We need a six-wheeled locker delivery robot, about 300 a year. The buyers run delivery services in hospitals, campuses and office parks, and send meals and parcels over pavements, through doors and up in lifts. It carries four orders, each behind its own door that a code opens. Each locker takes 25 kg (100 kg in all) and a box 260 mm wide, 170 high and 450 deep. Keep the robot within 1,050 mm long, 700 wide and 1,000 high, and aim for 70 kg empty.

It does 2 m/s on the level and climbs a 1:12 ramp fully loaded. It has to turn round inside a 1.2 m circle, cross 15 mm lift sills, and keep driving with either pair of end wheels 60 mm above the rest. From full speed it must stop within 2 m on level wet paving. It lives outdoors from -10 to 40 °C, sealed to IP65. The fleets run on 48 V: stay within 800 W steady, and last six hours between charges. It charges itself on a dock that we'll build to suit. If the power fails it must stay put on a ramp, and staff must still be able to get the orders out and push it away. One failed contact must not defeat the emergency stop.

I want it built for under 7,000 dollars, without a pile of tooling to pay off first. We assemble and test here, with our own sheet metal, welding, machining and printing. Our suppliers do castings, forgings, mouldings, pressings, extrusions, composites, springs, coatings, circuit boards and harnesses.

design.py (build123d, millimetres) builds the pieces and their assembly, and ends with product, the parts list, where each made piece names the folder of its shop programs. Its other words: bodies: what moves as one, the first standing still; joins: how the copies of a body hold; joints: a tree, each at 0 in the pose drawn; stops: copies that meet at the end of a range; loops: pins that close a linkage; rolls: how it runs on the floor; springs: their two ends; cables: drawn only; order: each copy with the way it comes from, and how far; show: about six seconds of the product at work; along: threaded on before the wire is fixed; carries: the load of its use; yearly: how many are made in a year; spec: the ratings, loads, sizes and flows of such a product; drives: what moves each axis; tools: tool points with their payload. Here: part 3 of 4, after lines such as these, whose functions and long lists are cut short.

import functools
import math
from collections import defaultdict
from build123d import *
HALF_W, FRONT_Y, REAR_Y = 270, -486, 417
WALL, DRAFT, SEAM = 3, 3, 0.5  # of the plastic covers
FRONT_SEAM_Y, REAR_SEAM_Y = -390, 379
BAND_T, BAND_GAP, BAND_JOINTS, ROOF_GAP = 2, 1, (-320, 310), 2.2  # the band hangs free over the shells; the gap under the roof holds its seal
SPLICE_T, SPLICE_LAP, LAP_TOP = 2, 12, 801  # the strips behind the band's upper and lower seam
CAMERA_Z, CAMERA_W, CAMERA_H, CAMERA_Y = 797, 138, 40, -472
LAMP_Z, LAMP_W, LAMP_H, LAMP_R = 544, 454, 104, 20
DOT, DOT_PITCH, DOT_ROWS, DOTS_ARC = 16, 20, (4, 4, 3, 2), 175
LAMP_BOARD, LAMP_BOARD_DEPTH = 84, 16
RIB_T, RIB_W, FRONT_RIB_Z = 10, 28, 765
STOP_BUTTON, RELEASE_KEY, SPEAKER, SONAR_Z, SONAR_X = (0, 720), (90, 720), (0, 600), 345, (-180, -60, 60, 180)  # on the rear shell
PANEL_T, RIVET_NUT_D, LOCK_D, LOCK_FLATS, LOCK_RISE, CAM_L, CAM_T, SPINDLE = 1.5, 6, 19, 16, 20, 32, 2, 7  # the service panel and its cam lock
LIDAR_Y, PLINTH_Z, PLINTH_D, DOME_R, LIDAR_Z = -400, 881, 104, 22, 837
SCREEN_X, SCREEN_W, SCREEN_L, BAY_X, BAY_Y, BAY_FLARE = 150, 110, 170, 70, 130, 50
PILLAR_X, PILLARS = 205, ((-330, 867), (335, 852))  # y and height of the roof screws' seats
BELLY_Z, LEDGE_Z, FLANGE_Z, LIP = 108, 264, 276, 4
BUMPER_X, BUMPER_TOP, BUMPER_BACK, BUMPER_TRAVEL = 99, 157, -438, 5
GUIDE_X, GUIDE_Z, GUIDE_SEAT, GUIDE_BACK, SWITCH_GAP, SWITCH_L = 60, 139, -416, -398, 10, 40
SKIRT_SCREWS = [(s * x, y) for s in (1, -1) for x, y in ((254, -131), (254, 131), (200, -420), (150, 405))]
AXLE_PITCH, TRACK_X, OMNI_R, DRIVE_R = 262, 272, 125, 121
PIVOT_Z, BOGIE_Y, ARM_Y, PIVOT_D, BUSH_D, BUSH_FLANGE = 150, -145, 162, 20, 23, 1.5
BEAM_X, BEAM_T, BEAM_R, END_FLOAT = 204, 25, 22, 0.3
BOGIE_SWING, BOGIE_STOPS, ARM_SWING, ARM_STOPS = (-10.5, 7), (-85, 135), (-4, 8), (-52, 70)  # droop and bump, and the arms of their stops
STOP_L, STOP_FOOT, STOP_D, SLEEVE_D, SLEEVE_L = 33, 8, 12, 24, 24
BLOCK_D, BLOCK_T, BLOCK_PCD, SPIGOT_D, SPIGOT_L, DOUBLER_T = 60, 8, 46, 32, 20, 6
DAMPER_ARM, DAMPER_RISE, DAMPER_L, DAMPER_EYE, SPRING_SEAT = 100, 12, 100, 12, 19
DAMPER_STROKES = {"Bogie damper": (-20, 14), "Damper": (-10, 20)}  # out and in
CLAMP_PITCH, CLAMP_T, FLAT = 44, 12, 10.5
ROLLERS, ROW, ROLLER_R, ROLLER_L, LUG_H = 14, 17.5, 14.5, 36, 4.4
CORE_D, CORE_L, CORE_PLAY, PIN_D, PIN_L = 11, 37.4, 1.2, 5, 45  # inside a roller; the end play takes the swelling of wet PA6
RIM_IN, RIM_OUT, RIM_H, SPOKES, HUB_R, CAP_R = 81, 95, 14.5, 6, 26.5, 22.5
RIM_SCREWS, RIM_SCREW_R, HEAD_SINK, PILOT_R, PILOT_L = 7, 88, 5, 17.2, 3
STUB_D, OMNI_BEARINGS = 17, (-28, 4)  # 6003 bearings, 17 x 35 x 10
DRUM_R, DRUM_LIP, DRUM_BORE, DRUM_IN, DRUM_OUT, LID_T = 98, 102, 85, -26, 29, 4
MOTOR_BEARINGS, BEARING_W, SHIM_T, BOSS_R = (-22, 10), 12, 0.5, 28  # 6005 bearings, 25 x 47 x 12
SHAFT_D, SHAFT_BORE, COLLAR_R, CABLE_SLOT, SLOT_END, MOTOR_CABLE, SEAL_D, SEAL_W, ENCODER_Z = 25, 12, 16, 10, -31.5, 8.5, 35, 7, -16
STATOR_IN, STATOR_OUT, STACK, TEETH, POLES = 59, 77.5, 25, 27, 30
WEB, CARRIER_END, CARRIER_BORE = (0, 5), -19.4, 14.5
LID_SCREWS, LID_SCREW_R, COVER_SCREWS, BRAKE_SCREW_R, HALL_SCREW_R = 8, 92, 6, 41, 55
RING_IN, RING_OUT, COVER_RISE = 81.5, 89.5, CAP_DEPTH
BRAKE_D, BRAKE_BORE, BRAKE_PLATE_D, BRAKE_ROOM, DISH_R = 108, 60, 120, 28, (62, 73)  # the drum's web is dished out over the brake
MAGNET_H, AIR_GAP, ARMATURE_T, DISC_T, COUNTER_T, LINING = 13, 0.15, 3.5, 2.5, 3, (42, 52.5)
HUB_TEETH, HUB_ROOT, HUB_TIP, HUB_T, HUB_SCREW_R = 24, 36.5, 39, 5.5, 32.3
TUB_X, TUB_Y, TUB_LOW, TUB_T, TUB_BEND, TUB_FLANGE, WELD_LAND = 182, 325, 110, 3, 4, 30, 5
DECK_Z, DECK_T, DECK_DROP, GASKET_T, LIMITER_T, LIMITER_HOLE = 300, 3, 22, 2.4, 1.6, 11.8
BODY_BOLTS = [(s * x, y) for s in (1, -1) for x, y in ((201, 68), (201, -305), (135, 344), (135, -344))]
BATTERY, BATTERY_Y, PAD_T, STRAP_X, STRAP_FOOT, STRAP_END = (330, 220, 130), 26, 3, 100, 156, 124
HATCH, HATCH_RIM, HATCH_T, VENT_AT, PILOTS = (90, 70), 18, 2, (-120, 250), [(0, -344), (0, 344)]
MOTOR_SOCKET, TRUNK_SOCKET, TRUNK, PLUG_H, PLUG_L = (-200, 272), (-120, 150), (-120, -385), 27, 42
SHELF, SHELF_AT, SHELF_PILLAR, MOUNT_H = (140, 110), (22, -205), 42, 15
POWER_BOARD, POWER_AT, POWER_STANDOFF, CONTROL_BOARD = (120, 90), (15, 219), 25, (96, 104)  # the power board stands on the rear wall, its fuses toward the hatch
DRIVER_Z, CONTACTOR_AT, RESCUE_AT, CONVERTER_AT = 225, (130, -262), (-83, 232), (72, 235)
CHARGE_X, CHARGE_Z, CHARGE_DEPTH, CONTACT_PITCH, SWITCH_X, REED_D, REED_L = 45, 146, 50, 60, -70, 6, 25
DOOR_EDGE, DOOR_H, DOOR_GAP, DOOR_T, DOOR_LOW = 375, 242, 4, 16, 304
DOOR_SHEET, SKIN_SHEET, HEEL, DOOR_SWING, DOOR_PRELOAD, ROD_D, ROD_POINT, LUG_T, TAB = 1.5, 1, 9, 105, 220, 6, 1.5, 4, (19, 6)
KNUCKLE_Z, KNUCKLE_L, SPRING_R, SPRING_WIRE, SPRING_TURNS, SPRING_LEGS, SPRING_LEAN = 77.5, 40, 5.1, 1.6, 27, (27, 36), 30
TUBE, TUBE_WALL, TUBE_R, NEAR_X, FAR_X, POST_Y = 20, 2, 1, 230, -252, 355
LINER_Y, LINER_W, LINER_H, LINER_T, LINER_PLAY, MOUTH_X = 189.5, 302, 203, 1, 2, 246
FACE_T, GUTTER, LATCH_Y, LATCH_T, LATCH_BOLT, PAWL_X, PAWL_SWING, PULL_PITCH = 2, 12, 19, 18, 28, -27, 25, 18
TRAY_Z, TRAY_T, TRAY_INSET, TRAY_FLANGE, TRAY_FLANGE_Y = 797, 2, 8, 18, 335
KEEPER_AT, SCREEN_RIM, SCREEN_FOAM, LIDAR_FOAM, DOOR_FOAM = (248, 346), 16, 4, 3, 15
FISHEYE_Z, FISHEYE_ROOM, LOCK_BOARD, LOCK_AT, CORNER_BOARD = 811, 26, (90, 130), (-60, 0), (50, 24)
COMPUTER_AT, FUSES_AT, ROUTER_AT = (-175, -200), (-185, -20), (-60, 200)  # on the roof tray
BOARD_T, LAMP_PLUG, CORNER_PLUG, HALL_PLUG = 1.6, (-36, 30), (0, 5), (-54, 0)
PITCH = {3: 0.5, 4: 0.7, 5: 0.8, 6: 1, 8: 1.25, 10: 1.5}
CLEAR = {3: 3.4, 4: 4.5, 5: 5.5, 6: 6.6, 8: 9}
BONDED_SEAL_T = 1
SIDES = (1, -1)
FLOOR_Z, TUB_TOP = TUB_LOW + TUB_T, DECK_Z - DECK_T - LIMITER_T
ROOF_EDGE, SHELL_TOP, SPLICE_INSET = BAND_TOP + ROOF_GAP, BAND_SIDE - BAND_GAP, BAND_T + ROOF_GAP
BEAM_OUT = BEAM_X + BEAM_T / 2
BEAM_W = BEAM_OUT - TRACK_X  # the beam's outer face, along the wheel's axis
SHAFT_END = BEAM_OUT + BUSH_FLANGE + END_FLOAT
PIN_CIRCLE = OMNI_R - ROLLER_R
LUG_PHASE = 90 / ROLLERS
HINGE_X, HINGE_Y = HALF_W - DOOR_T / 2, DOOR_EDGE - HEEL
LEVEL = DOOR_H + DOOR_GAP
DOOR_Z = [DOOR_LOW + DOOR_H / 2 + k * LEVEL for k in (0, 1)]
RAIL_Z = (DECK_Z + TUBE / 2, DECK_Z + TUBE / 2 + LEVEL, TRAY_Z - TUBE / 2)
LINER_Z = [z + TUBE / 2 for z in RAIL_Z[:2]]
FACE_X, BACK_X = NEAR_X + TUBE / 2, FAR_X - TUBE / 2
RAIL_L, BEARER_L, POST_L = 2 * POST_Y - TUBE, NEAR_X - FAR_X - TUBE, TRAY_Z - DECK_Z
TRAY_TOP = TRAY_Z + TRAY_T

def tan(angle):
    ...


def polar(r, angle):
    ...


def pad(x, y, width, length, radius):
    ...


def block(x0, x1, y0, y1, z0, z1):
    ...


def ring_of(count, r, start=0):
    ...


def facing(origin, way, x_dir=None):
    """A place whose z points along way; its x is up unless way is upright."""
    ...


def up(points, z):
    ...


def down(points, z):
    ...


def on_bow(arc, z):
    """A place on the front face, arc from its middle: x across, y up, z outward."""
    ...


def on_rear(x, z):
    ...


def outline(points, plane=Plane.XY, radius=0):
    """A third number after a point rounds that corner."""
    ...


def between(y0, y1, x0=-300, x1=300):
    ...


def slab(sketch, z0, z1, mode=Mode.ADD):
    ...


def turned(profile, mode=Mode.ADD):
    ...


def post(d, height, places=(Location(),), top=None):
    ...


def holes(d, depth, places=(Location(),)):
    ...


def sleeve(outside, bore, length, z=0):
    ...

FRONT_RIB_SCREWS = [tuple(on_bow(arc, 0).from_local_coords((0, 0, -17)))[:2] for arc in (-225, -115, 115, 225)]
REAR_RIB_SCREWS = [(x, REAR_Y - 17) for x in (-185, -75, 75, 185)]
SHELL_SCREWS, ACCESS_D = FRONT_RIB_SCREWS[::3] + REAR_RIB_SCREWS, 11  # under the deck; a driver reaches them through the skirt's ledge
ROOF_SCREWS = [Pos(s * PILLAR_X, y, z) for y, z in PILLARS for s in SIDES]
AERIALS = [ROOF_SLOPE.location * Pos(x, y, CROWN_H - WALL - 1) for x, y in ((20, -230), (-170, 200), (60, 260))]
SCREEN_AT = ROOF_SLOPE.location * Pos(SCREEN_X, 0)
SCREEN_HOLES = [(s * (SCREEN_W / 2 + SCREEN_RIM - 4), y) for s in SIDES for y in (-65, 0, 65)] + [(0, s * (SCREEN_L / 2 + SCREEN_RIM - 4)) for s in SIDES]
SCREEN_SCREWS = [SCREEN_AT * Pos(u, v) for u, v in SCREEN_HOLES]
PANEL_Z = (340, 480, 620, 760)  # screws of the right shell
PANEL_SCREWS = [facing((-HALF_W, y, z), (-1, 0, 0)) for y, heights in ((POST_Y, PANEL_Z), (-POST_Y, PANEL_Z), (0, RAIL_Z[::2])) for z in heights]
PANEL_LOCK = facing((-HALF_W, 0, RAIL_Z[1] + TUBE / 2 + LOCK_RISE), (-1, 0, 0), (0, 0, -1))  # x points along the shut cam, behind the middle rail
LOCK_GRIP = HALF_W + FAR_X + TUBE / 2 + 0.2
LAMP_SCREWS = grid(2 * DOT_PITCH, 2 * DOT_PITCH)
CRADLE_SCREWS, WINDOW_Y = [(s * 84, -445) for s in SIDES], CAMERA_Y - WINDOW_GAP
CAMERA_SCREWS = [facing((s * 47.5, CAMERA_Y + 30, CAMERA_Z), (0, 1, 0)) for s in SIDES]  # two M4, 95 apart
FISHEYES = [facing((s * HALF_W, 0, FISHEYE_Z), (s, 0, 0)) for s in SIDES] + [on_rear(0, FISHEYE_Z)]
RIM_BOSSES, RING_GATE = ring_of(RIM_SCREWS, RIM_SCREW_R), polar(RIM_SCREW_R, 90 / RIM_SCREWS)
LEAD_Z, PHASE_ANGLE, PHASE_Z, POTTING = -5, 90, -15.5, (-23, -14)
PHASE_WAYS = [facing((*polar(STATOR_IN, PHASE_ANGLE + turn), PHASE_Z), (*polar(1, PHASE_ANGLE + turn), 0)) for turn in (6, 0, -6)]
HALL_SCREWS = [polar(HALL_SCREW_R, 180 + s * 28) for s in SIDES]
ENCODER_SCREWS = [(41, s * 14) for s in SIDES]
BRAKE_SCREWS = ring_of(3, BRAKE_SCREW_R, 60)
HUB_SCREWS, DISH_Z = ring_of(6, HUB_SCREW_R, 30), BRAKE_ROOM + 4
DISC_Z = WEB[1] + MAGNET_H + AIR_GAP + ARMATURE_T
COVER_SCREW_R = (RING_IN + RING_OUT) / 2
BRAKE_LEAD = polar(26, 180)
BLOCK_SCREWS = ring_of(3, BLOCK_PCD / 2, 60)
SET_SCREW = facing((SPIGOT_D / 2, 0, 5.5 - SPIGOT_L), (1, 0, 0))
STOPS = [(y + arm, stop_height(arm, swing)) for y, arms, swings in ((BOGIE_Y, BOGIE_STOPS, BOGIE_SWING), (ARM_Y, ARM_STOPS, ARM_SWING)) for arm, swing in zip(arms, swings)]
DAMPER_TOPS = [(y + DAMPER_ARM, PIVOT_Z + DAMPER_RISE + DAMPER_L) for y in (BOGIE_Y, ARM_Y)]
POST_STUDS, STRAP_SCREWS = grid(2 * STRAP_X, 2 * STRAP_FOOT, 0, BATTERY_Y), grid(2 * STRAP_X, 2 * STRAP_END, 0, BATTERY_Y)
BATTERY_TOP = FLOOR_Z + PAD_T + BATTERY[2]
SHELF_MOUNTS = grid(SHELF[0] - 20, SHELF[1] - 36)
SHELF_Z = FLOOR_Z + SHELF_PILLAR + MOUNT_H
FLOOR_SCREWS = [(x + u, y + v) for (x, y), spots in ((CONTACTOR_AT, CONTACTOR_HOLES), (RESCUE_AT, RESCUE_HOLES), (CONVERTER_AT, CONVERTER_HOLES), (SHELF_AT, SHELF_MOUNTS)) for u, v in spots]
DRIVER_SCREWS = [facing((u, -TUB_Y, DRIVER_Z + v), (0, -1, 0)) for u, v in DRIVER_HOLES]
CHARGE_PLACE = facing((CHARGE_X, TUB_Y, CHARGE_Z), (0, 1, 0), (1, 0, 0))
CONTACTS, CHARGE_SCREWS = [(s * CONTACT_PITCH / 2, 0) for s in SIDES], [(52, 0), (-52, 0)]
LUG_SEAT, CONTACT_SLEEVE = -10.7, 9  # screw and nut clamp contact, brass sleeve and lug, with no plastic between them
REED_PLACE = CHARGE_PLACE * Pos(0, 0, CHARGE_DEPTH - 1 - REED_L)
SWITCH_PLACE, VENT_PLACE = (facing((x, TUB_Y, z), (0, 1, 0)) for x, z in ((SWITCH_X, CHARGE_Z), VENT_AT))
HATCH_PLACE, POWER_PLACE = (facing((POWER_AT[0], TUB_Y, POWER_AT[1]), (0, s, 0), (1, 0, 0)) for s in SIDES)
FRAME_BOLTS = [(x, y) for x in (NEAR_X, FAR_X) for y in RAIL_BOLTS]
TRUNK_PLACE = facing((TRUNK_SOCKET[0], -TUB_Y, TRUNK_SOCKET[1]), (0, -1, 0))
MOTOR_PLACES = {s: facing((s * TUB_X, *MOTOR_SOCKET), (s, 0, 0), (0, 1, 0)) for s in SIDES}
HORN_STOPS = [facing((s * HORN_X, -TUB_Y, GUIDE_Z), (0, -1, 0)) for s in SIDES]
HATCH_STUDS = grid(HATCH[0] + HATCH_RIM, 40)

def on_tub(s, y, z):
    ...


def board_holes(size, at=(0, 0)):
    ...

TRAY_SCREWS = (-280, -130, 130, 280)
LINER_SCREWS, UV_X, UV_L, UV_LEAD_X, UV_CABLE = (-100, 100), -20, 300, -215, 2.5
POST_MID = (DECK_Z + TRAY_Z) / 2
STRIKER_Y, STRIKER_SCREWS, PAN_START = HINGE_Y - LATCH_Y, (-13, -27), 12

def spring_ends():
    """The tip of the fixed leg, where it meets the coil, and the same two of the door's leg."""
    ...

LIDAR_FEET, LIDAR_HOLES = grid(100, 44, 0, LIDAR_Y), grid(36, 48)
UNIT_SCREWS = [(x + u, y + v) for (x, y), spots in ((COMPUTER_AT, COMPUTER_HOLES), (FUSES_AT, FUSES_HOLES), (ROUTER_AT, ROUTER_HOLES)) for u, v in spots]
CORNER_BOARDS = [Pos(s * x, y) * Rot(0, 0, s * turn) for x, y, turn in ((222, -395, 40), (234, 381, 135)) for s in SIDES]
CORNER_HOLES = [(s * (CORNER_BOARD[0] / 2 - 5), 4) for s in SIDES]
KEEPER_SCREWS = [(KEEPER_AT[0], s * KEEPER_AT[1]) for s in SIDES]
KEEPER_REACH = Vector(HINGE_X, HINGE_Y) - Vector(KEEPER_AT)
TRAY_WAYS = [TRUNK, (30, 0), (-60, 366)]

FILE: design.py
def make_stator_winding():
    with BuildPart() as coil:
        with BuildSketch(Plane.YZ.offset(STATOR_IN + 6)):
            RectangleRounded(13.6, STACK + 9, 5)
            Rectangle(6, STACK, mode=Mode.SUBTRACT)
        extrude(amount=STATOR_OUT - STATOR_IN - 8.8)
    with BuildPart() as winding:
        with PolarLocations(0, TEETH):
            add(coil.part)
        add(sleeve(2 * STATOR_IN + 14, 2 * STATOR_IN + 7, 3, -STACK / 2 - 3.5))
    return winding.part


def make_magnet_rotor():
    with BuildPart() as rotor:
        with BuildSketch(Plane.XY.offset(STACK / 2)):
            Circle(DRUM_BORE)
            Circle(DRUM_BORE - 4, mode=Mode.SUBTRACT)
            with PolarLocations(STATOR_OUT + 2.7, POLES):
                Rectangle(4, 15)
        extrude(amount=-STACK - 5)
    return rotor.part


def make_brake_magnet():
    """Magnet, armature and counter-plate, shut. Three spacers set the air gap and take the springs' 330 N, so that neither depends on the motor."""
    face, plate = WEB[1] + MAGNET_H, DISC_Z + DISC_T
    with BuildPart() as brake:
        add([sleeve(BRAKE_D, BRAKE_BORE, MAGNET_H, WEB[1]), sleeve(BRAKE_PLATE_D, BRAKE_BORE, 3, face - 3)])
        add([sleeve(BRAKE_PLATE_D - 6, BRAKE_BORE, ARMATURE_T, face + AIR_GAP), sleeve(BRAKE_PLATE_D, 2 * LINING[0], COUNTER_T, plate)])
        post(6, plate - face, up(ring_of(3, BRAKE_PLATE_D / 2 - 3.5), face))
        holes(4, 8, down(BRAKE_SCREWS, WEB[1]))
    return brake.part


def hub_teeth(play=0):
    corners = ((HUB_ROOT, -0.3), (HUB_TIP, -0.18), (HUB_TIP, 0.18), (HUB_ROOT, 0.3))
    return outline([polar(r + play, 360 * (k + share * (1 + play / 2)) / HUB_TEETH) for k in range(HUB_TEETH) for r, share in corners])


def make_brake_disc():
    """Lined on both faces; it floats on the hub's teeth."""
    with BuildPart() as disc:
        post(2 * LINING[1], DISC_T, [Pos(0, 0, DISC_Z)])
        post(2 * LINING[0] - 2, COUNTER_T, [Pos(0, 0, DISC_Z + DISC_T)])
        slab(hub_teeth(0.2), DISC_Z, BRAKE_ROOM, Mode.SUBTRACT)
    return disc.part

def make_brake_hub():  # the drum's boss centres it; its teeth are pointed to find the disc's
    low = BRAKE_ROOM - HUB_T
    with BuildPart() as hub:
        slab(hub_teeth(), low, BRAKE_ROOM)
        turned([(BOSS_R + 0.03, low), (HUB_TIP - 1, low), (HUB_TIP + 1, low + 2), (HUB_TIP + 1, BRAKE_ROOM), (BOSS_R + 0.5, BRAKE_ROOM), (BOSS_R + 0.03, BRAKE_ROOM - 0.5)], Mode.INTERSECT)
        holes(3, HUB_T, up(HUB_SCREWS, BRAKE_ROOM))
    return hub.part


def make_encoder_head():
    with BuildPart() as head:
        slab(pad(40, 0, 14, 34, 2), WEB[0] - 16, WEB[0])
        holes(CLEAR[3], 16, up(ENCODER_SCREWS, WEB[0]))
    return head.part


def make_o_ring():
    return Torus(DRUM_BORE - 0.5, 1)


def damper_end(way, stem, reach):
    """An eye about x, a spring seat, and a stem that reaches along z."""
    with BuildPart() as end:
        Cylinder(8, DAMPER_EYE, rotation=(0, 90, 0))
        post(10, SPRING_SEAT - 6, [facing((0, 0, 6 * way), (0, 0, way))])
        post(26, 3, [facing((0, 0, (SPRING_SEAT - 3) * way), (0, 0, way))])
        post(stem, reach - SPRING_SEAT, [facing((0, 0, SPRING_SEAT * way), (0, 0, way))])
        holes(8, 20, [facing((10, 0, 0), (1, 0, 0))])
        if way < 0:
            holes(6.1, reach - 24, down([(0, 0)], -reach))
    return end.part


def make_latch_case():
    with BuildPart() as case:
        add(block(-58, 0, -LATCH_T / 2, LATCH_T / 2, -36, 36))
        fillet(case.edges().filter_by(Axis.Y), 3)
        add([block(-22, 0, -LATCH_T, LATCH_T, -2.5, 2.5), block(PAWL_X - 7, -3, -2.2, 2.2, -6, 24)], mode=Mode.SUBTRACT)
        post(4, 6, [facing((PAWL_X, -3, 0), (0, 1, 0))])
        holes(CLEAR[4], LATCH_T, [facing((-TUBE / 2, LATCH_T / 2, s * LATCH_BOLT), (0, 1, 0)) for s in SIDES])
    return case.part


def make_latch_pawl():  # its hook lies 13 from the pivot: 0.14 N m lets go of the shut door's 15 N, at a friction of 0.6
    with BuildPart() as pawl:
        with BuildSketch(Plane.XZ):
            Polygon((PAWL_X - 2, 4), (PAWL_X + 3, -3), (-21, 2.5), (-14, 2.5), (-14, -3), (-12.5, -3), (-7, 4), (-7, 9), (PAWL_X + 4, 9), align=None)
            with Locations((PAWL_X, 0)):
                Circle(5)
                Circle(2.05, mode=Mode.SUBTRACT)
        extrude(amount=2, both=True)
    return pawl.part


def make_door_gasket():
    # It is pushed on over the liner's cut edge. The shut door squeezes its bulb by 27%, with about 25 N a metre; its hollow section is drawn full
    edge, width, height = MOUTH_X - FACE_X - FACE_T, LINER_W - 2 * LINER_T, LINER_H - 2 * LINER_T
    with BuildPart() as gasket:
        slab(pad(0, 0, LINER_W + 16, LINER_H + 16, 8), 0, DOOR_FOAM)
        slab(between(-LINER_H / 2, LINER_H / 2, -LINER_W / 2, LINER_W / 2), 0, edge, Mode.SUBTRACT)
        slab(pad(0, 0, width, height, LINER_T), edge - 8, edge)
        slab(pad(0, 0, width - 4, height - 4, 3), edge - 8, DOOR_FOAM, Mode.SUBTRACT)
    return gasket.part


def plate(width, length, height, radius):
    with BuildPart() as part:
        slab(pad(0, 0, width, length, radius), 0, height)
    return part.part


def make_lidar():
    with BuildPart() as lidar:
        slab(pad(0, 0, 65, 65, 8), 0, 39)
        post(26, 54)
        with Locations((0, 0, 47)):
            Sphere(14)
        holes(3, 6, down(LIDAR_HOLES, 0))
    return lidar.part


def make_lidar_window():
    with BuildPart() as window:
        with Locations((0, 0, 37)):
            Sphere(DOME_R)
        add(block(-30, 30, -30, 30, 39, 53), mode=Mode.INTERSECT)
        holes(28.2, 20, [Pos(0, 0, 55)])
    return window.part


def make_depth_camera():
    with BuildPart() as camera:
        with BuildSketch(Plane.XZ):
            SlotOverall(124, 29)
        extrude(amount=-26)
        holes(9, 1, [facing((x, 0, 0), (0, -1, 0)) for x in (-40, -18, 32)])
        holes(4, 6, [facing((s * 47.5, 26, 0), (0, 1, 0)) for s in SIDES])
    return camera.part


def make_fisheye_camera():
    with BuildPart() as camera:
        slab(pad(0, 0, 18, 18, 2), -21, -BAND_T)
        turned([(0, -6), (5, -6), (5, -0.5), (3, 0.4), (0, 0.8)])
    return camera.part


SCREEN_BACK, BEZEL_Z = -20, 1.3 - WALL - SCREEN_FOAM  # below the floor of the roof's bay


def make_screen():
    """It hangs under the roof; its bosses set the gasket's squeeze, and its glass stands 1 proud."""
    with BuildPart() as screen:
        slab(pad(0, 0, SCREEN_W + 2 * SCREEN_RIM, SCREEN_L + 2 * SCREEN_RIM, 12), SCREEN_BACK, BEZEL_Z)
        slab(pad(0, 0, SCREEN_W, SCREEN_L, 6), BEZEL_Z, 1)
        post(7.6, -WALL - BEZEL_Z, up(SCREEN_HOLES, BEZEL_Z))
        holes(4, 8, up(SCREEN_HOLES, -WALL))
    return screen.part


def threads(d, places, depth, pitch=None, male=False):
    return [{"male": male, "d": d, "pitch": pitch or PITCH[d], "from": tuple(at.position), "to": tuple((at * Pos(0, 0, -depth)).position)} for at in places]


# ---------------------------------------------------------------- where each copy goes, what holds it, and in which order
# Machine screws and plain nuts are set with thread locker, which also seals their threads; it has no join of its own
PLACES, BODIES, JOINS, JOINTS = defaultdict(list), defaultdict(list, chassis=[]), [], []
STOPS_MET, LOOPS, SPRINGS, DRIVES, ROLLING = [], [], [], [], []
ABOVE, BELOW, FRONT, REAR, LEFT, RIGHT = (0, 0, 1), (0, 0, -1), (0, -1, 0), (0, 1, 0), (1, 0, 0), (-1, 0, 0)
HOME, LOCKERS = Location(), ((-1, 1), (1, 1), (-1, 0), (1, 0))


def put(piece, places, body="chassis"):
    """Adds copies of a piece to a body, and gives their names."""
    first = len(PLACES[piece])
    PLACES[piece] += places if isinstance(places, list) else [places]
    names = [f"{piece}-{k + 1}" for k in range(first, len(PLACES[piece]))]
    BODIES[body] += names
    return names


def join(copies, others, how):
    JOINS.extend([a, b, how] for a in copies for b in others)
    return copies


def axis_of(at, way=1):
    return tuple(round(way * v, 6) for v in at.z_axis.direction)


def step(copies, way=None, travel=60):
    return [{"put": copies, "from": way, "travel": travel} if way else {"put": copies}]


def group(name, steps, way=None, travel=60):
    return [{"group": name, "steps": steps}, *step(["@" + name], way, travel)]


def fasten(piece, places, body="chassis", into=None, way=1, travel=25, how="press"):
    """Copies that go in along their own axes; into: the piece that they are joined to."""
    ways = defaultdict(list)
    for name, at in zip(put(piece, places, body), places):
        ways[axis_of(at, way)].append(name)
        join([name], into or [], how)
    return [s for along, names in ways.items() for s in step(names, along, travel)]


def sealed(d, length, places, body="chassis", kind="Screw"):
    """Screws on bonded seals."""
    return fasten(f"Bonded seal M{d}", places, body) + fasten(f"{kind} M{d}x{length}", [lifted(at, BONDED_SEAL_T) for at in places], body)


def joint(name, on, at, axis, kind="hinge", **more):
    JOINTS.append({"name": name, "type": kind, "on": on, "moves": name, "at": tuple(at), "axis": axis, **more})


def bearing(size, at, inner, outer, seat):
    return put(f"Bearing {size} inner", at, inner) + join(put(f"Bearing {size} outer", at, outer), seat, "press")


def lifted(at, z, flip=False):
    return at * Pos(0, 0, z) * Rot(180 if flip else 0, 0, 0)


def omni_wheel(name, arm, at):
    """The steps that build one wheel and fit it on its stub axle."""
    out, back = axis_of(at), axis_of(at, -1)
    joint(name, arm, at.position, LEFT)
    inner, outer = put("Inner wheel half", lifted(at, -ROW, True), name), put("Outer wheel half", lifted(at, ROW), name)
    steps, rollers = step(inner), []
    for row, next_ones in ((-1, put("Roller ring", lifted(at, -ROW), name) + put("Roller ring", lifted(at, ROW, True), name)), (1, outer)):
        for k in range(ROLLERS):
            place = at * Rot(0, 0, row * LUG_PHASE + 360 * (k + 0.5) / ROLLERS) * Pos(PIN_CIRCLE, 0, row * ROW) * Rot(90, 0, 0)
            body = f"{name} roller {len(rollers) + 1}"
            joint(body, name, place.position, axis_of(place))
            core, pin = put("Roller core", place, body), put("Roller pin", lifted(place, -PIN_L / 2), name)
            rollers += join(put("Roller", place, body), core, "overmould")
            steps += group(body, step(core) + step(rollers[-1:], axis_of(place), PIN_L) + step(pin, axis_of(place), PIN_L), out, 30)
        steps += [s for copy in next_ones for s in step([copy], out, 40)]
    steps += fasten("Screw ST4.2x55", [at * p for p in down(RIM_BOSSES, HEAD_SINK - ROW - RIM_H)], name, travel=65)
    steps += step(bearing(6003, lifted(at, OMNI_BEARINGS[1]), arm, name, outer), out, 35)
    steps += step(put("Bearing spacer", lifted(at, OMNI_BEARINGS[0] + 10), arm), back, 40)
    steps += step(bearing(6003, lifted(at, OMNI_BEARINGS[0]), arm, name, inner), back, 20)  # pressed on both rings until it meets the spacer
    ROLLING.append([name, *rollers])
    return (group(name, steps, out, 70) + fasten("Axle washer", [lifted(at, OMNI_BEARINGS[1] + 10)], arm) + fasten("Lock nut M10", [lifted(at, OMNI_BEARINGS[1] + 14)], arm)
            + fasten("Hub cap", [lifted(at, ROW + RIM_H)], name, outer, how="snap"))


def hub_motor(name, bogie, at):
    """The steps that build one drive wheel on its shaft."""
    out, back = axis_of(at), axis_of(at, -1)
    on = lambda places: [at * p for p in places]
    joint(name, bogie, at.position, LEFT)
    shaft, carrier, drum, lid = put("Motor shaft", at, bogie), put("Stator carrier", at, bogie), put("Motor drum", at, name), put("Motor lid", at, name)
    stator, magnets = join(put("Stator core", at, bogie), carrier, "glue"), join(put("Magnet rotor", at, name), drum, "glue")
    tyre, cover = join(put("Tyre", at, name), drum, "glue"), put("Wheel cover", lifted(at, DRUM_OUT), name)
    steps = step(join(carrier, shaft, "press")) + step(stator + put("Stator winding", at, bogie), back, 40) + step(shaft, back, 45)
    steps += step(put("Brake magnet", at, bogie) + put("Brake disc", at, name), out, 30) + fasten("Screw M4x10", on(down(BRAKE_SCREWS, WEB[0])), bogie, travel=35)
    steps += step(put("Encoder head", at, bogie), back, 30) + fasten("Screw M3x20", on(down(ENCODER_SCREWS, WEB[0] - 16)), bogie)
    steps += step(put("Hall board", lifted(at, CARRIER_END, True), bogie), back, 10) + fasten("Screw M3x6", on(down(HALL_SCREWS, CARRIER_END - BOARD_T)), bogie)
    steps += [{"put": join(put("Shaft potting", at, bogie), shaft, "glue"), "in_place": "poured"}]
    steps += group(name + " drum", step(drum) + step(put("Brake hub", at, name), back, 55) + sealed(3, 8, on(up(HUB_SCREWS, DISH_Z)), name) + step(magnets, back, 45)
                   + step(bearing(6005, lifted(at, MOTOR_BEARINGS[1]), bogie, name, drum), back) + step(tyre, back, 65), out, 65)
    shim = put("Bearing shim", lifted(at, MOTOR_BEARINGS[0] - SHIM_T), name)  # its thickness is chosen for an end play of 0.02 to 0.08
    steps += group(name + " lid", step(lid) + step(shim, out, 20) + step(bearing(6005, lifted(at, MOTOR_BEARINGS[0]), bogie, name, lid), out, 20)
                   + step(join(put("Shaft seal", lifted(at, DRUM_IN - LID_T), name), lid, "press"), back, 10) + step(join(put("Encoder ring", lifted(at, ENCODER_Z), name), lid, "glue"), out, 15)
                   + step(put("O-ring", lifted(at, DRUM_IN + 3.65), name), out, 20), back, 80)
    steps += fasten("Screw M4x12", on(down(ring_of(LID_SCREWS, LID_SCREW_R), DRUM_IN - LID_T)), name)
    steps += step(cover, out, 20) + fasten("Countersunk screw M3x8", on(up(ring_of(COVER_SCREWS, COVER_SCREW_R), DRUM_OUT + 2)), name)
    steps += step(join(put("Trim ring", lifted(at, DRUM_OUT + 2), name), cover, "glue"), out, 15) + fasten("Hub cap", [lifted(at, DRUM_OUT + COVER_RISE)], name, cover, how="snap")
    DRIVES.append({"joint": name, "by": stator + magnets, "rated": 15, "peak": 35, "speed": 950, "brake": True})
    ROLLING.append([name, *tyre])
    return steps


def end_cap(at, body="chassis"):
    return fasten("End cap", [at], body) + fasten("Countersunk screw M6x16", [lifted(at, 5)], body)


def swinging(name, piece, strut, s, y, axle_y, swing, sleeves):
    """A bogie or rear arm: the steps that give it its bushes, stub axle and coil-over, and hang it on its shaft."""
    out, damper = (s, 0, 0), f"{name} damper"
    beam = put(piece, Plane((s * BEAM_X, y, PIVOT_Z), x_dir=REAR, z_dir=LEFT).location, name)
    joint(name, "chassis", (s * BEAM_X, y, PIVOT_Z), LEFT, range=list(swing), holds_by="load")  # the ground under its wheels sets it
    STOPS_MET.extend({"joint": name, "at": angle, "between": [*beam, rubber]} for angle, rubber in zip(swing, sleeves))
    wheel = facing((s * TRACK_X, axle_y, OMNI_R), out)
    steps = step(beam) + fasten("Pivot bush", [facing((s * BEAM_X + k * BEAM_T / 2, y, PIVOT_Z), (k, 0, 0)) for k in SIDES], name, beam)
    steps += step(put("Stub axle", wheel, name), out, 30) + end_cap(lifted(wheel, BEAM_W - BEAM_T, True), name)
    low = Vector(s * BEAM_X, y + DAMPER_ARM, PIVOT_Z + DAMPER_RISE)
    top, seat = low + Vector(0, 0, DAMPER_L), Vector(0, 0, SPRING_SEAT)
    joint(damper, "chassis", top, LEFT, range=[-5, 5])
    joint(damper + " rod", damper, low, ABOVE, "slide", range=list(DAMPER_STROKES[strut]))
    LOOPS.append({"between": [damper + " rod", name], "at": tuple(low), "axis": LEFT})
    coil = put(f"{strut} spring", Pos(low + seat), damper)
    SPRINGS.append({"copy": coil[0], "from": [damper + " rod", tuple(low + seat)], "to": [damper, tuple(top - seat)]})
    steps += step(put(f"{strut} body", Pos(top), damper) + put(f"{strut} rod", Pos(low), damper + " rod") + coil, ABOVE, 30)
    head, eye = facing(low + Vector(s * BEAM_T / 2, 0, 0), out), facing(top + Vector(s * (DAMPER_EYE / 2 + 0.2), 0, 0), out)
    pin = put("Damper pin", head, name)
    steps += step(pin, out, 30) + step(join(put("E-clip", lifted(head, -BEAM_T - 1.02), name), pin, "clamp"), BELOW, 15)
    return wheel, group(name, steps, out, 45) + end_cap(facing((s * SHAFT_END, y, PIVOT_Z), out)) + fasten("Wide washer M4", [eye]) + fasten("Screw M4x8", [lifted(eye, 1)])


def running_gear(s, side, tub):
    """The steps that fit one side's stop pins and studs, and those that hang its wheels."""
    out, bogie, arm = (s, 0, 0), f"{side} bogie", f"{side} rear arm"
    seats, tops = [on_tub(s, y, z) for y, z in STOPS], [on_tub(s, y, z) for y, z in DAMPER_TOPS]
    pins = join(put("Stop pin", seats), tub, "glue")  # pins and studs are screwed on, in a bed of sealant
    sleeves = [join(put("Stop sleeve", lifted(at, STOP_FOOT)), [pin], "glue")[0] for at, pin in zip(seats, pins)]
    early = step(pins + join(put("Damper stud", tops), tub, "glue"), out, 10)
    early += fasten("Button screw M6x16", [lifted(at, -TUB_T - DOUBLER_T, True) for at in seats + tops], travel=20) + step(sleeves, out, 30)
    front, steps = swinging(bogie, "Bogie beam", "Bogie damper", s, BOGIE_Y, -AXLE_PITCH, BOGIE_SWING, sleeves[:2])
    rear, hung = swinging(arm, "Rear arm", "Damper", s, ARM_Y, AXLE_PITCH, ARM_SWING, sleeves[2:])
    steps += hung + group(f"{side} drive", hub_motor(f"{side} drive", bogie, facing((s * TRACK_X, 0, DRIVE_R), out)), BELOW, 60)
    steps += step(put("Motor clamp", Pos(s * BEAM_X, 0, DRIVE_R - FLAT - CLAMP_T), bogie), BELOW, 20)
    steps += fasten("Screw M8x25", down([(s * BEAM_X, k * CLAMP_PITCH / 2) for k in SIDES], DRIVE_R - FLAT - CLAMP_T), bogie, travel=30) + fasten("Motor plug", [MOTOR_PLACES[s]])
    return early, steps + omni_wheel(f"{side} front wheel", bogie, front) + omni_wheel(f"{side} rear wheel", arm, rear)


def boarded(piece, at, spots, into, standoff="Standoff M3x10", height=10):
    """Standoffs clinched in a sheet whose underside is at; then the board and its screws."""
    feet = [at * Pos(u, v) for u, v in spots]
    return fasten(standoff, feet, into=into, way=-1, travel=height + 5), step(put(piece, lifted(at, height)), axis_of(at), 20) + fasten("Screw M3x6", [lifted(p, height + BOARD_T) for p in feet])


def chassis():
    tub, front, rear, flange = (put(name, HOME) for name in ("Tub", "Tub front", "Tub rear", "Tub flange"))
    join(front + rear, tub, "weld")
    join(flange, tub + front + rear, "weld")
    pivots = [on_tub(s, y, PIVOT_Z) for s in SIDES for y in (BOGIE_Y, ARM_Y)]
    blocks = join(put("Pivot block", pivots), tub, "weld")
    steps = group("tub", step(tub) + step(front, FRONT, 20) + step(rear, REAR, 20) + step(flange, ABOVE, 20) + step(blocks[:2], LEFT, 25) + step(blocks[2:], RIGHT, 25))
    steps += fasten("Stud M5x12", up(POST_STUDS, TUB_LOW), into=tub, way=-1)  # studs and standoffs are clinched in wet sealant
    power = boarded("Power board", POWER_PLACE, board_holes(POWER_BOARD), rear, "Standoff M3x25", POWER_STANDOFF)
    steps += power[0] + fasten("Stud M5x16", [HATCH_PLACE * at for at in up(HATCH_STUDS, -TUB_T)], into=rear, way=-1)
    contacts = [CHARGE_PLACE * Pos(u, v) for u, v in CONTACTS]
    insulator = join(put("Charging block", CHARGE_PLACE), rear, "glue")  # block and contacts are screwed on, in a bed of sealant
    steps += group("charging block", step(insulator) + fasten("Dock switch", [REED_PLACE], into=insulator, way=-1, travel=60, how="glue"), REAR, 20)
    steps += fasten("Screw ST4.2x13", [CHARGE_PLACE * at for at in down(CHARGE_SCREWS, -TUB_T)]) + fasten("Contact sleeve", [lifted(at, LUG_SEAT) for at in contacts], travel=70)
    steps += fasten("Charging contact", [lifted(at, CHARGE_DEPTH) for at in contacts], into=insulator, how="glue") + fasten("Countersunk screw M5x75", [lifted(at, CHARGE_DEPTH + 4) for at in contacts], travel=80)
    steps += fasten("Ring lug", [lifted(at, LUG_SEAT - 1) * Rot(0, 0, 90 * s) for at, s in zip(contacts, SIDES)], way=-1) + fasten("Lock nut M5", [lifted(at, LUG_SEAT - 1, True) for at in contacts])
    steps += step(put("Main switch", SWITCH_PLACE), FRONT, 45) + fasten("Panel nut", [SWITCH_PLACE], travel=40)
    steps += fasten("Vent", [VENT_PLACE]) + fasten("Panel nut", [lifted(VENT_PLACE, -TUB_T, True)]) + power[1] + hatch()
    steps += fasten("Stop pin", HORN_STOPS, into=front, how="glue") + fasten("Screw M6x12", [lifted(at, -TUB_T, True) for at in HORN_STOPS])
    steps += fasten("Trunk connector", [TRUNK_PLACE]) + fasten("Panel nut", [lifted(TRUNK_PLACE, -TUB_T, True)])
    for s in SIDES:
        inside = s * (TUB_X - TUB_T - DOUBLER_T)
        doubler = put("Wall doubler", facing((min(inside, inside + s * DOUBLER_T), 0, 0), LEFT, REAR))
        buffers = join(put("Buffer", [facing((inside, BATTERY_Y + y, STOPS[0][1]), (s, 0, 0)) for y in (-60, 60)]), doubler, "glue")
        steps += step(doubler, (-s, 0, 0), 25) + step(buffers, (-s, 0, 0), 10)
    (left_pins, left_wheels), (right_pins, right_wheels) = running_gear(1, "left", tub), running_gear(-1, "right", tub)
    steps += fasten("Button screw M6x16", [at * p for at in pivots for p in down(BLOCK_SCREWS, -TUB_T - DOUBLER_T)], travel=35) + left_pins + right_pins
    steps += step(put("Servo driver", facing((0, TUB_T - TUB_Y, DRIVER_Z), REAR, LEFT)), REAR, 40) + sealed(4, 10, DRIVER_SCREWS)
    shelf_at = Pos(*SHELF_AT, SHELF_Z)
    floor = put("Contactor", Pos(*CONTACTOR_AT, FLOOR_Z)) + put("Rescue battery", Pos(*RESCUE_AT, FLOOR_Z)) + put("Converter", Pos(*CONVERTER_AT, FLOOR_Z))
    steps += step(floor + put("Shelf pillar", [shelf_at * p for p in down(SHELF_MOUNTS, -MOUNT_H)]), ABOVE, 200) + sealed(4, 10, down(FLOOR_SCREWS, TUB_LOW))
    steps += step(join(put("Battery pad", Pos(0, BATTERY_Y, FLOOR_Z)), tub, "glue"), ABOVE, 200)
    for x, y in STRAP_SCREWS:
        upright = put("Battery post", Pos(x, BATTERY_Y, FLOOR_Z) * Rot(0, 0, 0 if y > BATTERY_Y else 180))
        steps += group(upright[0].lower(), step(upright) + fasten("Clinch nut M5", down([(x, y)], BATTERY_TOP - 2), into=upright), ABOVE, 200)
    steps += fasten("Lock nut M5", up(POST_STUDS, FLOOR_Z + 2))
    shafts = [join(put("Cross shaft", facing((0, y, PIVOT_Z), LEFT)), blocks[k::2], "glue")[0] for k, y in enumerate((BOGIE_Y, ARM_Y))]  # centred by gauge and set in sealant
    steps += step(shafts, LEFT, 450) + fasten("Set screw M5x6", [at * SET_SCREW for at in pivots]) + fasten("Rubber mount", [shelf_at * p for p in up(SHELF_MOUNTS, -MOUNT_H)])
    shelf = put("Electronics shelf", shelf_at)
    control = boarded("Control board", shelf_at, board_holes(CONTROL_BOARD), shelf)
    steps += group("shelf", step(shelf) + control[0] + control[1], ABOVE, 150) + fasten("Screw M4x8", [shelf_at * p for p in up(SHELF_MOUNTS, 2)])
    steps += step(put("Battery", Pos(0, BATTERY_Y, FLOOR_Z + PAD_T)), ABOVE, 200)
    steps += step(put("Battery strap", [Pos(s * STRAP_X, BATTERY_Y, BATTERY_TOP) for s in SIDES]), ABOVE, 60) + fasten("Screw M5x8", up(STRAP_SCREWS, BATTERY_TOP + 2))
    sockets = list(MOTOR_PLACES.values())
    return steps + fasten("Motor socket", sockets) + fasten("Panel nut", [lifted(at, -TUB_T, True) for at in sockets]) + left_wheels + right_wheels


def frame():
    """The welded locker frame: stitch welds between posts, rails and face plate."""
    upright = lambda x, y, z=POST_MID: Pos(x, y, z) * Rot(90, 0, 0)
    near = put("Sill rail", Pos(NEAR_X, 0, RAIL_Z[0])) + put("Middle rail", Pos(NEAR_X, 0, RAIL_Z[1])) + put("Top rail", Pos(NEAR_X, 0, RAIL_Z[2]))
    far = put("Far sill rail", Pos(FAR_X, 0, RAIL_Z[0])) + put("Far middle rail", Pos(FAR_X, 0, RAIL_Z[1])) + put("Top rail", Pos(FAR_X, 0, RAIL_Z[2]))
    posts = put("Front hinge post", upright(NEAR_X, -POST_Y)) + put("Rear hinge post", upright(NEAR_X, POST_Y))
    far_posts = join(put("Far post", [upright(FAR_X, s * POST_Y) for s in SIDES]), far, "weld")
    join(posts, near, "weld")
    mullions = [join(put(name, upright(NEAR_X, 0, (RAIL_Z[k] + RAIL_Z[k + 1]) / 2)), near[k:k + 2], "weld")[0] for k, name in enumerate(("Lower mullion", "Upper mullion"))]
    bearers = [join(put("Bearer", Pos((NEAR_X + FAR_X) / 2, s * LINER_Y, RAIL_Z[k]) * Rot(0, 0, 90)), [near[k], far[k]], "weld")[0] for k in (0, 1) for s in SIDES]
    lugs = [join(put("Hinge lug", [Pos(HINGE_X, s * HINGE_Y, DECK_Z + LUG_T / 2 + k * LEVEL) * Rot(90 + 90 * s, 0, 0) for k in range(3)]), [on], "weld") for s, on in zip((-1, 1), posts)]
    face = join(put("Face plate", HOME), near + posts, "weld")
    steps = step(posts[:1]) + step(near, REAR, 30) + step(posts[1:], REAR, 30) + step(mullions, RIGHT, 30) + step(bearers, RIGHT, 30)
    steps += group("far side", step(far_posts[:1]) + step(far, FRONT, 30) + step(far_posts[1:], FRONT, 30), RIGHT, 30)
    steps += step(lugs[0], FRONT, 30) + step(lugs[1], REAR, 30) + step(face, LEFT, 40)
    tubes = [copy for copy in far_posts for _ in PANEL_Z] + far[::2]
    nuts = put("Rivet nut M4", [lifted(at, -HALF_W - BACK_X) for at in PANEL_SCREWS])  # set after coating; their flush heads and their bulges are left out
    JOINS.extend([copy, holder, "crimp"] for copy, holder in zip(nuts, tubes))
    return steps + step(nuts, RIGHT, 15), face, lugs[0], far


def release_at(s, level):
    return Pos(FAR_X, s * PULL_PITCH * (level + 0.5), RAIL_Z[1] - TUBE / 2)


def locker(number, s, level, face, far_rails):
    """The steps that fit one locker's latch, its liner, and its door."""
    door, latch, z = f"door {number}", f"latch {number}", DOOR_Z[level]
    case, pawl = put("Latch case", Pos(FACE_X, s * LATCH_Y, z)), put("Latch pawl", Pos(FACE_X, s * LATCH_Y, z), latch)
    joint(latch, "chassis", (FACE_X + PAWL_X, s * LATCH_Y, z), FRONT, range=[0, PAWL_SWING])
    DRIVES.append({"joint": latch, "by": case + pawl, "rated": 0.2, "peak": 0.3, "speed": 250})
    at = Pos(0, s * LINER_Y, LINER_Z[level])
    trough = put("Liner trough", at)
    hood = join(put("Liner hood", at), trough, "weld")
    lamp = join(put("UV lamp", at * Pos(UV_X, 0, LINER_H - LINER_T - 8)), hood, "glue")
    liner = group(f"liner {number}", step(trough) + step(hood, ABOVE, 215) + step(lamp, BELOW, 20) + fasten("Lamp grommet", [at * Pos(UV_LEAD_X, 0, LINER_H - LINER_T)], into=hood), RIGHT, 520)
    liner += fasten("Screw ST4.2x9.5", [at * facing((BACK_X - LINER_T, y, -TUBE / 2), RIGHT) for y in LINER_SCREWS])
    liner += step(join(put("Door gasket", at * facing((FACE_X + FACE_T, 0, LINER_H / 2), LEFT, REAR)), face, "glue"), LEFT, 20)
    at = Pos(HINGE_X, s * HINGE_Y, z) * Rot(90 + 90 * s, 0, 0)
    skin, striker, spring = put("Door skin", at, door), put("Striker", at * Pos(-DOOR_T / 2, STRIKER_Y, 0), door), put("Door spring", at, door)
    pan = join(put("Door pan", at, door), skin, "glue")
    knuckles = join(put("Hinge knuckle", [lifted(at, KNUCKLE_Z), lifted(at, -KNUCKLE_Z - KNUCKLE_L)], door), skin + pan, "glue")
    backing = join(put("Striker block", at * Pos(0, STRIKER_Y, sum(STRIKER_SCREWS) / 2), door), skin + pan, "glue")
    steps = step(skin) + step(knuckles + backing, LEFT, 30) + step(spring, LEFT, 40) + step(pan, LEFT, 30)
    steps += step(striker, RIGHT, 10) + fasten("Screw M4x10", [at * facing((-DOOR_T / 2 - 2, STRIKER_Y, v), RIGHT) for v in STRIKER_SCREWS], door)
    for k, knuckle in zip(SIDES, knuckles):
        steps += fasten("Door bush", [lifted(at, k * (KNUCKLE_Z + KNUCKLE_L), k < 0)], door, [knuckle])
    joint(door, "chassis", at.position, axis_of(at, -1), range=[0, DOOR_SWING], after={latch: PAWL_SWING}, holds_by=pawl + striker)
    STOPS_MET.append({"joint": door, "at": DOOR_SWING, "between": knuckles[:1] + face})
    fixed, _, free, _ = spring_ends()
    SPRINGS.append({"copy": spring[0], "from": ["chassis", tuple((at * Pos(fixed)).position)], "to": [door, tuple((at * Pos(free)).position)]})
    hung = group(door, steps, LEFT, 60)
    hung[-1].update(aside={pawl[0]: (0, 0, 5)})  # the striker lifts the pawl
    pull = join(put("Release pull", release_at(s, level)), [far_rails[1]], "glue")  # behind the service panel, beside its lock: it opens the locker without power
    return step(case + pawl, RIGHT, 70) + step(pull, BELOW, 20), liner, hung


def roof_tray():
    tray = put("Roof tray", HOME)
    pillars = [(s * PILLAR_X, y) for y, _ in PILLARS for s in SIDES]
    boards = [boarded("Corner board", lifted(at, TRAY_Z), CORNER_HOLES, tray, "Standoff M3x25", 25) for at in CORNER_BOARDS]
    boards.append(boarded("Lock board", Pos(*LOCK_AT, TRAY_Z), board_holes(LOCK_BOARD), tray))
    steps = step(tray) + fasten("Clinch nut M4", down(CRADLE_SCREWS + LIDAR_FEET + KEEPER_SCREWS, TRAY_Z), into=tray) + fasten("Clinch nut M5", down(pillars, TRAY_Z), into=tray)
    steps += [s for k in (0, 1) for parts in boards for s in parts[k]]
    steps += fasten("Large grommet", up(TRAY_WAYS, TRAY_Z), into=tray)
    units = put("Computer", Pos(*COMPUTER_AT, TRAY_TOP)) + put("Fuse block", Pos(*FUSES_AT, TRAY_TOP)) + put("Router", Pos(*ROUTER_AT, TRAY_TOP))
    steps += step(units, ABOVE, 30) + fasten("Screw M4x8", down(UNIT_SCREWS, TRAY_Z))
    cradle, lidar = put("Camera cradle", HOME), Pos(0, LIDAR_Y, LIDAR_Z)
    steps += group("depth camera", step(cradle) + step(put("Depth camera", Pos(0, CAMERA_Y, CAMERA_Z)), FRONT, 40) + fasten("Screw M4x8", CAMERA_SCREWS), ABOVE, 50)
    steps += fasten("Screw M4x10", up(CRADLE_SCREWS, TRAY_TOP + 5))
    scanner = put("Lidar", lidar)
    steps += group("lidar", step(put("Lidar bracket", HOME)) + step(scanner + put("Lidar window", lidar), ABOVE, 20) + fasten("Screw M3x6", [lidar * p for p in down(LIDAR_HOLES, -2)]), ABOVE, 30)
    steps += fasten("Screw M4x8", up(LIDAR_FEET, TRAY_TOP + 2)) + step(join(put("Lidar gasket", lifted(lidar, 39)), scanner, "glue"), ABOVE, 30)
    steps += fasten("Long pillar", up(pillars[:2], TRAY_TOP)) + fasten("Short pillar", up(pillars[2:], TRAY_TOP))
    return group("roof tray", steps, ABOVE, 40) + fasten("Screw ST4.2x9.5", up([(x, y) for x in (NEAR_X, FAR_X) for y in TRAY_SCREWS], TRAY_TOP))

def service_panel():
    """Security screws hold its edges, and a cam lock holds its middle, over the release pulls."""
    panel, name, cam = put("Right shell", HOME), "panel lock", lifted(PANEL_LOCK, -LOCK_GRIP)
    lock = put("Panel lock body", PANEL_LOCK) + put("Panel lock barrel", PANEL_LOCK, name)
    joint(name, "chassis", PANEL_LOCK.position, RIGHT, range=[0, 90], holds_by=lock)
    spacers = [lifted(at, -PANEL_T, True) for at in PANEL_SCREWS + [facing((-HALF_W, 0, RAIL_Z[1]), RIGHT)]]
    steps = step(panel) + fasten("Panel spacer", spacers, into=panel, how="glue") + step(lock, RIGHT, 35) + fasten("Panel lock nut", [lifted(PANEL_LOCK, -PANEL_T, True)], travel=35)
    steps += fasten("Panel lock cam", [cam], name, way=-1) + fasten("Wide washer M4", [lifted(cam, -CAM_T, True)], name) + fasten("Screw M4x8", [lifted(cam, -CAM_T - 1, True)], name)
    hooked = {"put": ["@right shell"], "path": [(0, 0, CAM_L - LOCK_RISE + 2), (-45, 0, 0)]}
    return [{"group": "right shell", "steps": steps}, hooked] + fasten("Security screw M4x20", PANEL_SCREWS)


def shells(deck, lugs):
    """Front and rear shell come off by their screws, once the cap is lifted."""
    front, rear = put("Front shell", HOME), put("Rear shell", HOME)
    ribs = join(put("Front rib", [Pos(0, 0, DECK_Z), Pos(0, 0, FRONT_RIB_Z)]), front, "glue")
    backing = join(put("Headlight backing", HOME), front, "glue")
    panel = join(put("Headlight panel", HOME), backing, "glue")
    steps = step(front) + step(ribs + backing, REAR, 110) + step(panel, FRONT, 20)
    for s, side in zip(SIDES, ("Left", "Right")):
        seat = on_bow(s * DOTS_ARC, LAMP_Z).location
        steps += step(join(put(f"{side} headlight lens", HOME), panel, "glue"), axis_of(seat, -1), 20)
        steps += step(put("Headlight board", lifted(seat, -LAMP_BOARD_DEPTH - BOARD_T) * Rot(0, 0, 45 * s - 45)), axis_of(seat, -1), 15)
        steps += fasten("Screw ST2.9x9.5", [seat * p for p in down(LAMP_SCREWS, -LAMP_BOARD_DEPTH - BOARD_T)])
    steps += step(join(put("Rib spacer", up(FRONT_RIB_SCREWS, FRONT_RIB_Z + RIB_T)), ribs[1:], "glue"), ABOVE, 20)
    laps = put("Front lap", [HOME, Pos(0, 0, FRONT_RIB_Z + RIB_T + LAP_TOP) * Rot(0, 180, 0)])
    steps += step(join(laps, front + ribs[1:], "glue"), ABOVE, 30)
    steps = group("front shell", steps, FRONT, 170) + fasten("Screw ST4.2x32", up(FRONT_RIB_SCREWS, TRAY_TOP), travel=40)
    built = step(rear) + step(join(put("Rear rib", [Pos(0, 0, DECK_Z), Pos(0, 0, TRAY_Z - RIB_T)]), rear, "glue") + join(put("Speaker", on_rear(*SPEAKER)), rear, "glue"), FRONT, 50)
    built += fasten("Ultrasonic sensor", [on_rear(x, SONAR_Z) for x in SONAR_X], into=rear, travel=35, how="glue") + fasten("Stop button", [on_rear(*STOP_BUTTON)], travel=50)
    built += fasten("Release key", [on_rear(*RELEASE_KEY)], travel=50) + fasten("Panel nut", [lifted(on_rear(*spot), -WALL, True) for spot in (STOP_BUTTON, RELEASE_KEY)], travel=50)
    steps += group("rear shell", built, REAR, 120) + fasten("Screw ST4.2x13", up(REAR_RIB_SCREWS, TRAY_TOP)) + service_panel()
    jamb = join(put("Jamb angle", Pos(HALF_W - WALL, FRONT_SEAM_Y, DECK_Z) * Rot(0, 0, 90)), lugs, "glue")
    return steps + step(jamb, LEFT, 20) + step(join(put("Door surround", HOME), deck + jamb, "glue"), LEFT, 20)


def roof_cap():
    """It is bonded upside down in a jig, and set on its pillars from above."""
    roof, front, rear = put("Roof", HOME), put("Front band", HOME), put("Rear band", HOME)
    sides = put("Side band", [Pos(HALF_W, 0, 0), Pos(BAND_T - HALF_W, 0, 0)])
    splices = put("Side splice", [HOME, Pos(2 * (SPLICE_INSET - HALF_W) + SPLICE_T, 0, 0)]) + put("Front splice", HOME) + put("Rear splice", HOME)
    front_lenses = join(put("Left front lens", HOME) + put("Right front lens", HOME), front, "glue")
    rear_lenses = join(put("Rear lens", [HOME, Pos(REAR_Y - HALF_W, REAR_Y - HALF_W, 0) * Rot(0, 0, 90)]), rear, "glue")
    bezel = join(put("Camera bezel", HOME), front, "glue")
    window = join(put("Camera window", Pos(0, WINDOW_Y, CAMERA_Z)), bezel, "glue")
    seal = join(put("Roof seal", HOME), roof + front + rear + sides + splices + front_lenses + rear_lenses, "glue")
    steps = step(roof) + [{"put": seal, "in_place": "poured"}] + [s for copy, way in zip(splices, (RIGHT, LEFT, REAR, FRONT)) for s in step([copy], way, 10)]
    steps += group("front band", step(front) + step(front_lenses, ABOVE, 30) + step(bezel, REAR, 20) + step(window, REAR, 10), BELOW, 40)
    steps += group("rear band", step(rear) + step(rear_lenses, ABOVE, 30), BELOW, 40) + step(sides[:1], LEFT, 10) + step(sides[1:], RIGHT, 10)
    for at, band in zip(FISHEYES, sides + rear):
        steps += fasten("Fisheye camera", [at], into=[band], way=-1, travel=15, how="glue")
    screen = put("Screen", SCREEN_AT)
    steps += group("screen", step(screen) + fasten("Screen gasket", [lifted(SCREEN_AT, BEZEL_Z)], into=screen, how="glue"), axis_of(SCREEN_AT, -1), 50) + sealed(4, 10, SCREEN_SCREWS)
    return group("roof", steps + step(join(put("Antenna", AERIALS), roof, "glue"), BELOW, 50), ABOVE, 130) + sealed(5, 12, ROOF_SCREWS, kind="Security screw")


def skirt():
    cover, bumper = put("Skirt", HOME), put("Bumper", HOME, "bumper")
    guide = join(put("Bumper guide", HOME), cover, "glue")
    seats, middle = [facing((s * GUIDE_X, BUMPER_BACK, GUIDE_Z), REAR) for s in SIDES], facing((0, BUMPER_BACK, GUIDE_Z), REAR)
    springs = put("Bumper spring", seats)
    SPRINGS.extend({"copy": copy, "from": ["bumper", tuple(at.position)], "to": ["chassis", (at.position.X, GUIDE_SEAT, GUIDE_Z)]} for copy, at in zip(springs, seats))
    steps = step(cover) + step(join(put("Contact strip", HOME), cover, "glue"), FRONT, 110) + step(guide, REAR, 30) + fasten("Thin nut M8", [facing((0, GUIDE_SEAT, GUIDE_Z), FRONT)]) + fasten("Bumper switch", [lifted(middle, SWITCH_GAP)], travel=45)
    steps += fasten("Thin nut M8", [facing((0, GUIDE_BACK, GUIDE_Z), REAR)]) + step(springs, FRONT, 30)  # the switch is set to open after 2 mm
    inserts = fasten("Insert M6", seats, "bumper", bumper)
    steps += group("bumper", step(bumper) + inserts + step(join(put("Magnet", lifted(middle, -3), "bumper"), bumper, "glue"), REAR, 10), FRONT, 60)
    steps += fasten("Bumper pin", seats, "bumper", travel=55)
    joint("bumper", "chassis", middle.position, REAR, "slide", range=[0, BUMPER_TRAVEL])
    STOPS_MET.extend([{"joint": "bumper", "at": 0, "between": ["Bumper pin-1", *guide]}, {"joint": "bumper", "at": BUMPER_TRAVEL, "between": bumper + guide}])
    return group("skirt", steps, BELOW, 60) + fasten("Screw M5x12", down(SKIRT_SCREWS, LEDGE_Z))


def hatch():
    at, seats = lifted(HATCH_PLACE, LIMITER_T), [HATCH_PLACE * Pos(u, v) for u, v in HATCH_STUDS]
    cover = put("Hatch", at)
    gasket = join(put("Hatch gasket", at), cover, "glue")
    steps = step(cover) + step(gasket, FRONT, 10) + fasten("Washer M6", seats, into=gasket, way=-1)
    return group("hatch", steps, REAR, 25) + fasten("Lock nut M5", [lifted(at, LIMITER_T + HATCH_T) for at in seats])


def locker_body():
    deck = put("Deck", HOME)
    steps = step(deck) + fasten("Clinch nut M6", up(BODY_BOLTS, DECK_Z) + down(FRAME_BOLTS, DECK_Z - DECK_T), into=deck) + fasten("Standoff M5x33", down(SKIRT_SCREWS, DECK_Z), into=deck, way=-1, travel=40)
    steps += fasten("Pilot pin", down(PILOTS, DECK_Z), into=deck, way=-1) + fasten("Deck grommet", up([TRUNK], DECK_Z - DECK_T), into=deck)
    welded, face, lugs, far_rails = frame()
    steps += group("frame", welded, ABOVE, 30) + fasten("Screw M6x12", up(FRAME_BOLTS, DECK_Z + TUBE_WALL), travel=35)
    lockers = [locker(number + 1, s, level, face, far_rails) for number, (s, level) in enumerate(LOCKERS)]
    bolts = [(NEAR_X, z + s * LATCH_BOLT) for z in DOOR_Z for s in SIDES]
    steps += [s for parts in lockers for s in parts[0]] + fasten("Screw M4x60", [facing((x, -LATCH_Y - LATCH_T / 2, z), FRONT) for x, z in bolts], travel=65)
    steps += fasten("Nut M4", [facing((x, LATCH_Y + LATCH_T / 2, z), REAR) for x, z in bolts]) + [s for parts in lockers for s in parts[1]]
    for k, s in enumerate((-1, 1)):  # each pair of doors gets its rod at once
        steps += lockers[k][2] + lockers[k + 2][2] + fasten("Hinge rod", up([(HINGE_X, s * HINGE_Y)], DECK_Z), travel=POST_L + 60)
    lean = math.degrees(math.atan2(KEEPER_REACH.X, KEEPER_REACH.Y))
    steps += roof_tray() + fasten("Rod keeper", [at * Rot(0, 0, turn) for at, turn in zip(up(KEEPER_SCREWS, TRAY_TOP), (-lean, 180 + lean))], travel=10) + fasten("Screw M4x6", up(KEEPER_SCREWS, TRAY_TOP + 2), travel=10)
    gasket = join(put("Deck gasket", HOME), deck, "glue")
    steps += shells(deck, lugs) + roof_cap() + step(gasket, BELOW, 40) + fasten("Washer M6", up(BODY_BOLTS, TUB_TOP), into=gasket, way=-1)
    steps += skirt() + fasten("Screw ST4.2x13", down(SHELL_SCREWS, DECK_Z - DECK_T), travel=50)
    return group("body", steps, ABOVE, 220) + fasten("Screw M6x12", down(BODY_BOLTS, TUB_TOP - TUB_T)) + fasten("Trunk plug", [TRUNK_PLACE], travel=12)


ORDER = chassis() + locker_body()


# ---------------------------------------------------------------- cables
# Their small plugs, their ties, and the loops that let the body and the cap be lifted off are left out
CABLES = []


def run(d, corners, body="chassis"):
    """Points along straight runs, with bends of a little over three diameters' radius between them."""
    line = [Vector(p) for p in corners]
    ways = [(b - a).normalized() for a, b in zip(line, line[1:])]
    points = [(line[0], ways[0])]
    for corner, before, after in zip(line[1:], ways, ways[1:]):
        reach = 3.3 * d * tan(before.get_angle(after) / 2)
        points += [(corner - before * reach, before), (corner + after * reach, after)]
    points.append((line[-1], ways[-1]))
    return [[body, [round(v, 2) for v in p], [round(v, 3) for v in way]] for p, way in points]


def cable(d, *corners, finish="black rubber", body="chassis", then=()):
    CABLES.append({"d": d, "finish": finish, "through": run(d, corners, body) + list(then)})


def twin(*corners):
    """A red and a black core, side by side."""
    for s, finish in zip(SIDES, ("red rubber", "black rubber")):
        cable(1.4, *[Vector(p) + Vector(0.55, 0.55, 0.55) * s for p in corners], finish=finish)


def rising(plug, z):
    """Out of an upright socket, up to the height of its run."""
    return plug, Vector(plug.X, plug.Y, z)


def sockets(plugs, *at):
    return {name: Vector(*at) + Vector(u, v, 10 + BOARD_T) for name, (u, v) in plugs.items()}


def motor_cables(s, side):
    bogie, at, x = f"{side} bogie", facing((s * TRACK_X, 0, DRIVE_R), (s, 0, 0)), s * (BEAM_OUT + MOTOR_CABLE / 2 + 0.4)
    plug, inside = (MOTOR_PLACES[s] * Pos(PLUG_L, 0, PLUG_H)).position, (MOTOR_PLACES[s] * Pos(0, 0, -18)).position
    rise = run(MOTOR_CABLE, [(x, 0, DRIVE_R + 40), (x, 0, DRIVE_R), (at * Pos(0, 0, POTTING[1])).position], bogie)
    slack = [[bogie, [round(x, 2), 42, DRIVE_R + 108], list(BELOW)]]  # a loop behind the damper takes the bogie's travel
    cable(MOTOR_CABLE, plug, plug + Vector(0, 10), (x, plug.Y + 40, plug.Z), (x, 0, plug.Z), then=slack + rise)
    cable(MOTOR_CABLE, inside, (s * 132, inside.Y, inside.Z), (s * 132, 17 - TUB_Y, DRIVER_Z + 22), (s * 85, 17 - TUB_Y, DRIVER_Z + 22))
    low, start = CARRIER_END - 4.6, POTTING[1]
    leads = [(2.3, "red rubber", [(u, v, start), (u, v, LEAD_Z + w), (u, 34, LEAD_Z + w), (way * Pos(0, 0, -14)).position, (way * Pos(0, 0, 3.5)).position])
             for (u, v, w), way in zip(((-1.3, 1, -0.7), (0, -1.2, 1.5), (1.3, 1, -0.7)), PHASE_WAYS)]
    for d, finish, v, w, rest in ((1.3, "grey rubber", 0.5, -1.8, [(-42, 0.5, LEAD_Z - 1.8), (-42, 0.5, low + 1.5), (HALL_PLUG[0] + 2, 0.5, low + 1.5)]),
                                  (1.1, "blue rubber", -0.8, 1.8, [(BRAKE_LEAD[0], -0.8, LEAD_Z + 1.8), (BRAKE_LEAD[0], -0.8, 8), (-30, -0.8, 8)]),
                                  (1.3, "white rubber", -2, 0, [(-22, -2, LEAD_Z), (-22, -28, LEAD_Z), (40, -28, LEAD_Z), (40, -19, LEAD_Z)])):
        leads.append((d, finish, [(-3, v, start), (-3, v, LEAD_Z + w), *rest]))
    for d, finish, corners in leads:  # three phases of 1.5 square mm, Hall sensors, brake and encoder; from the potted end they lie in glass-fibre sleeves
        cable(d, *[(at * Pos(p)).position for p in corners], finish=finish, body=bogie)


def along_side(s, lane, d, start, end, **look):
    """From the rear bay to the front one, in one of four lanes under the deck: the battery lifts out between them."""
    x, z = s * (BATTERY[0] / 2 + 3.5 + 6.5 * (lane % 2)), 281 + 7 * (lane // 2)
    cable(d, *start[:-1], *rising(Vector(start[-1]), z), (x, 170, z), (x, -125, z), *rising(Vector(end[0]), z)[::-1], *end[1:], **look)
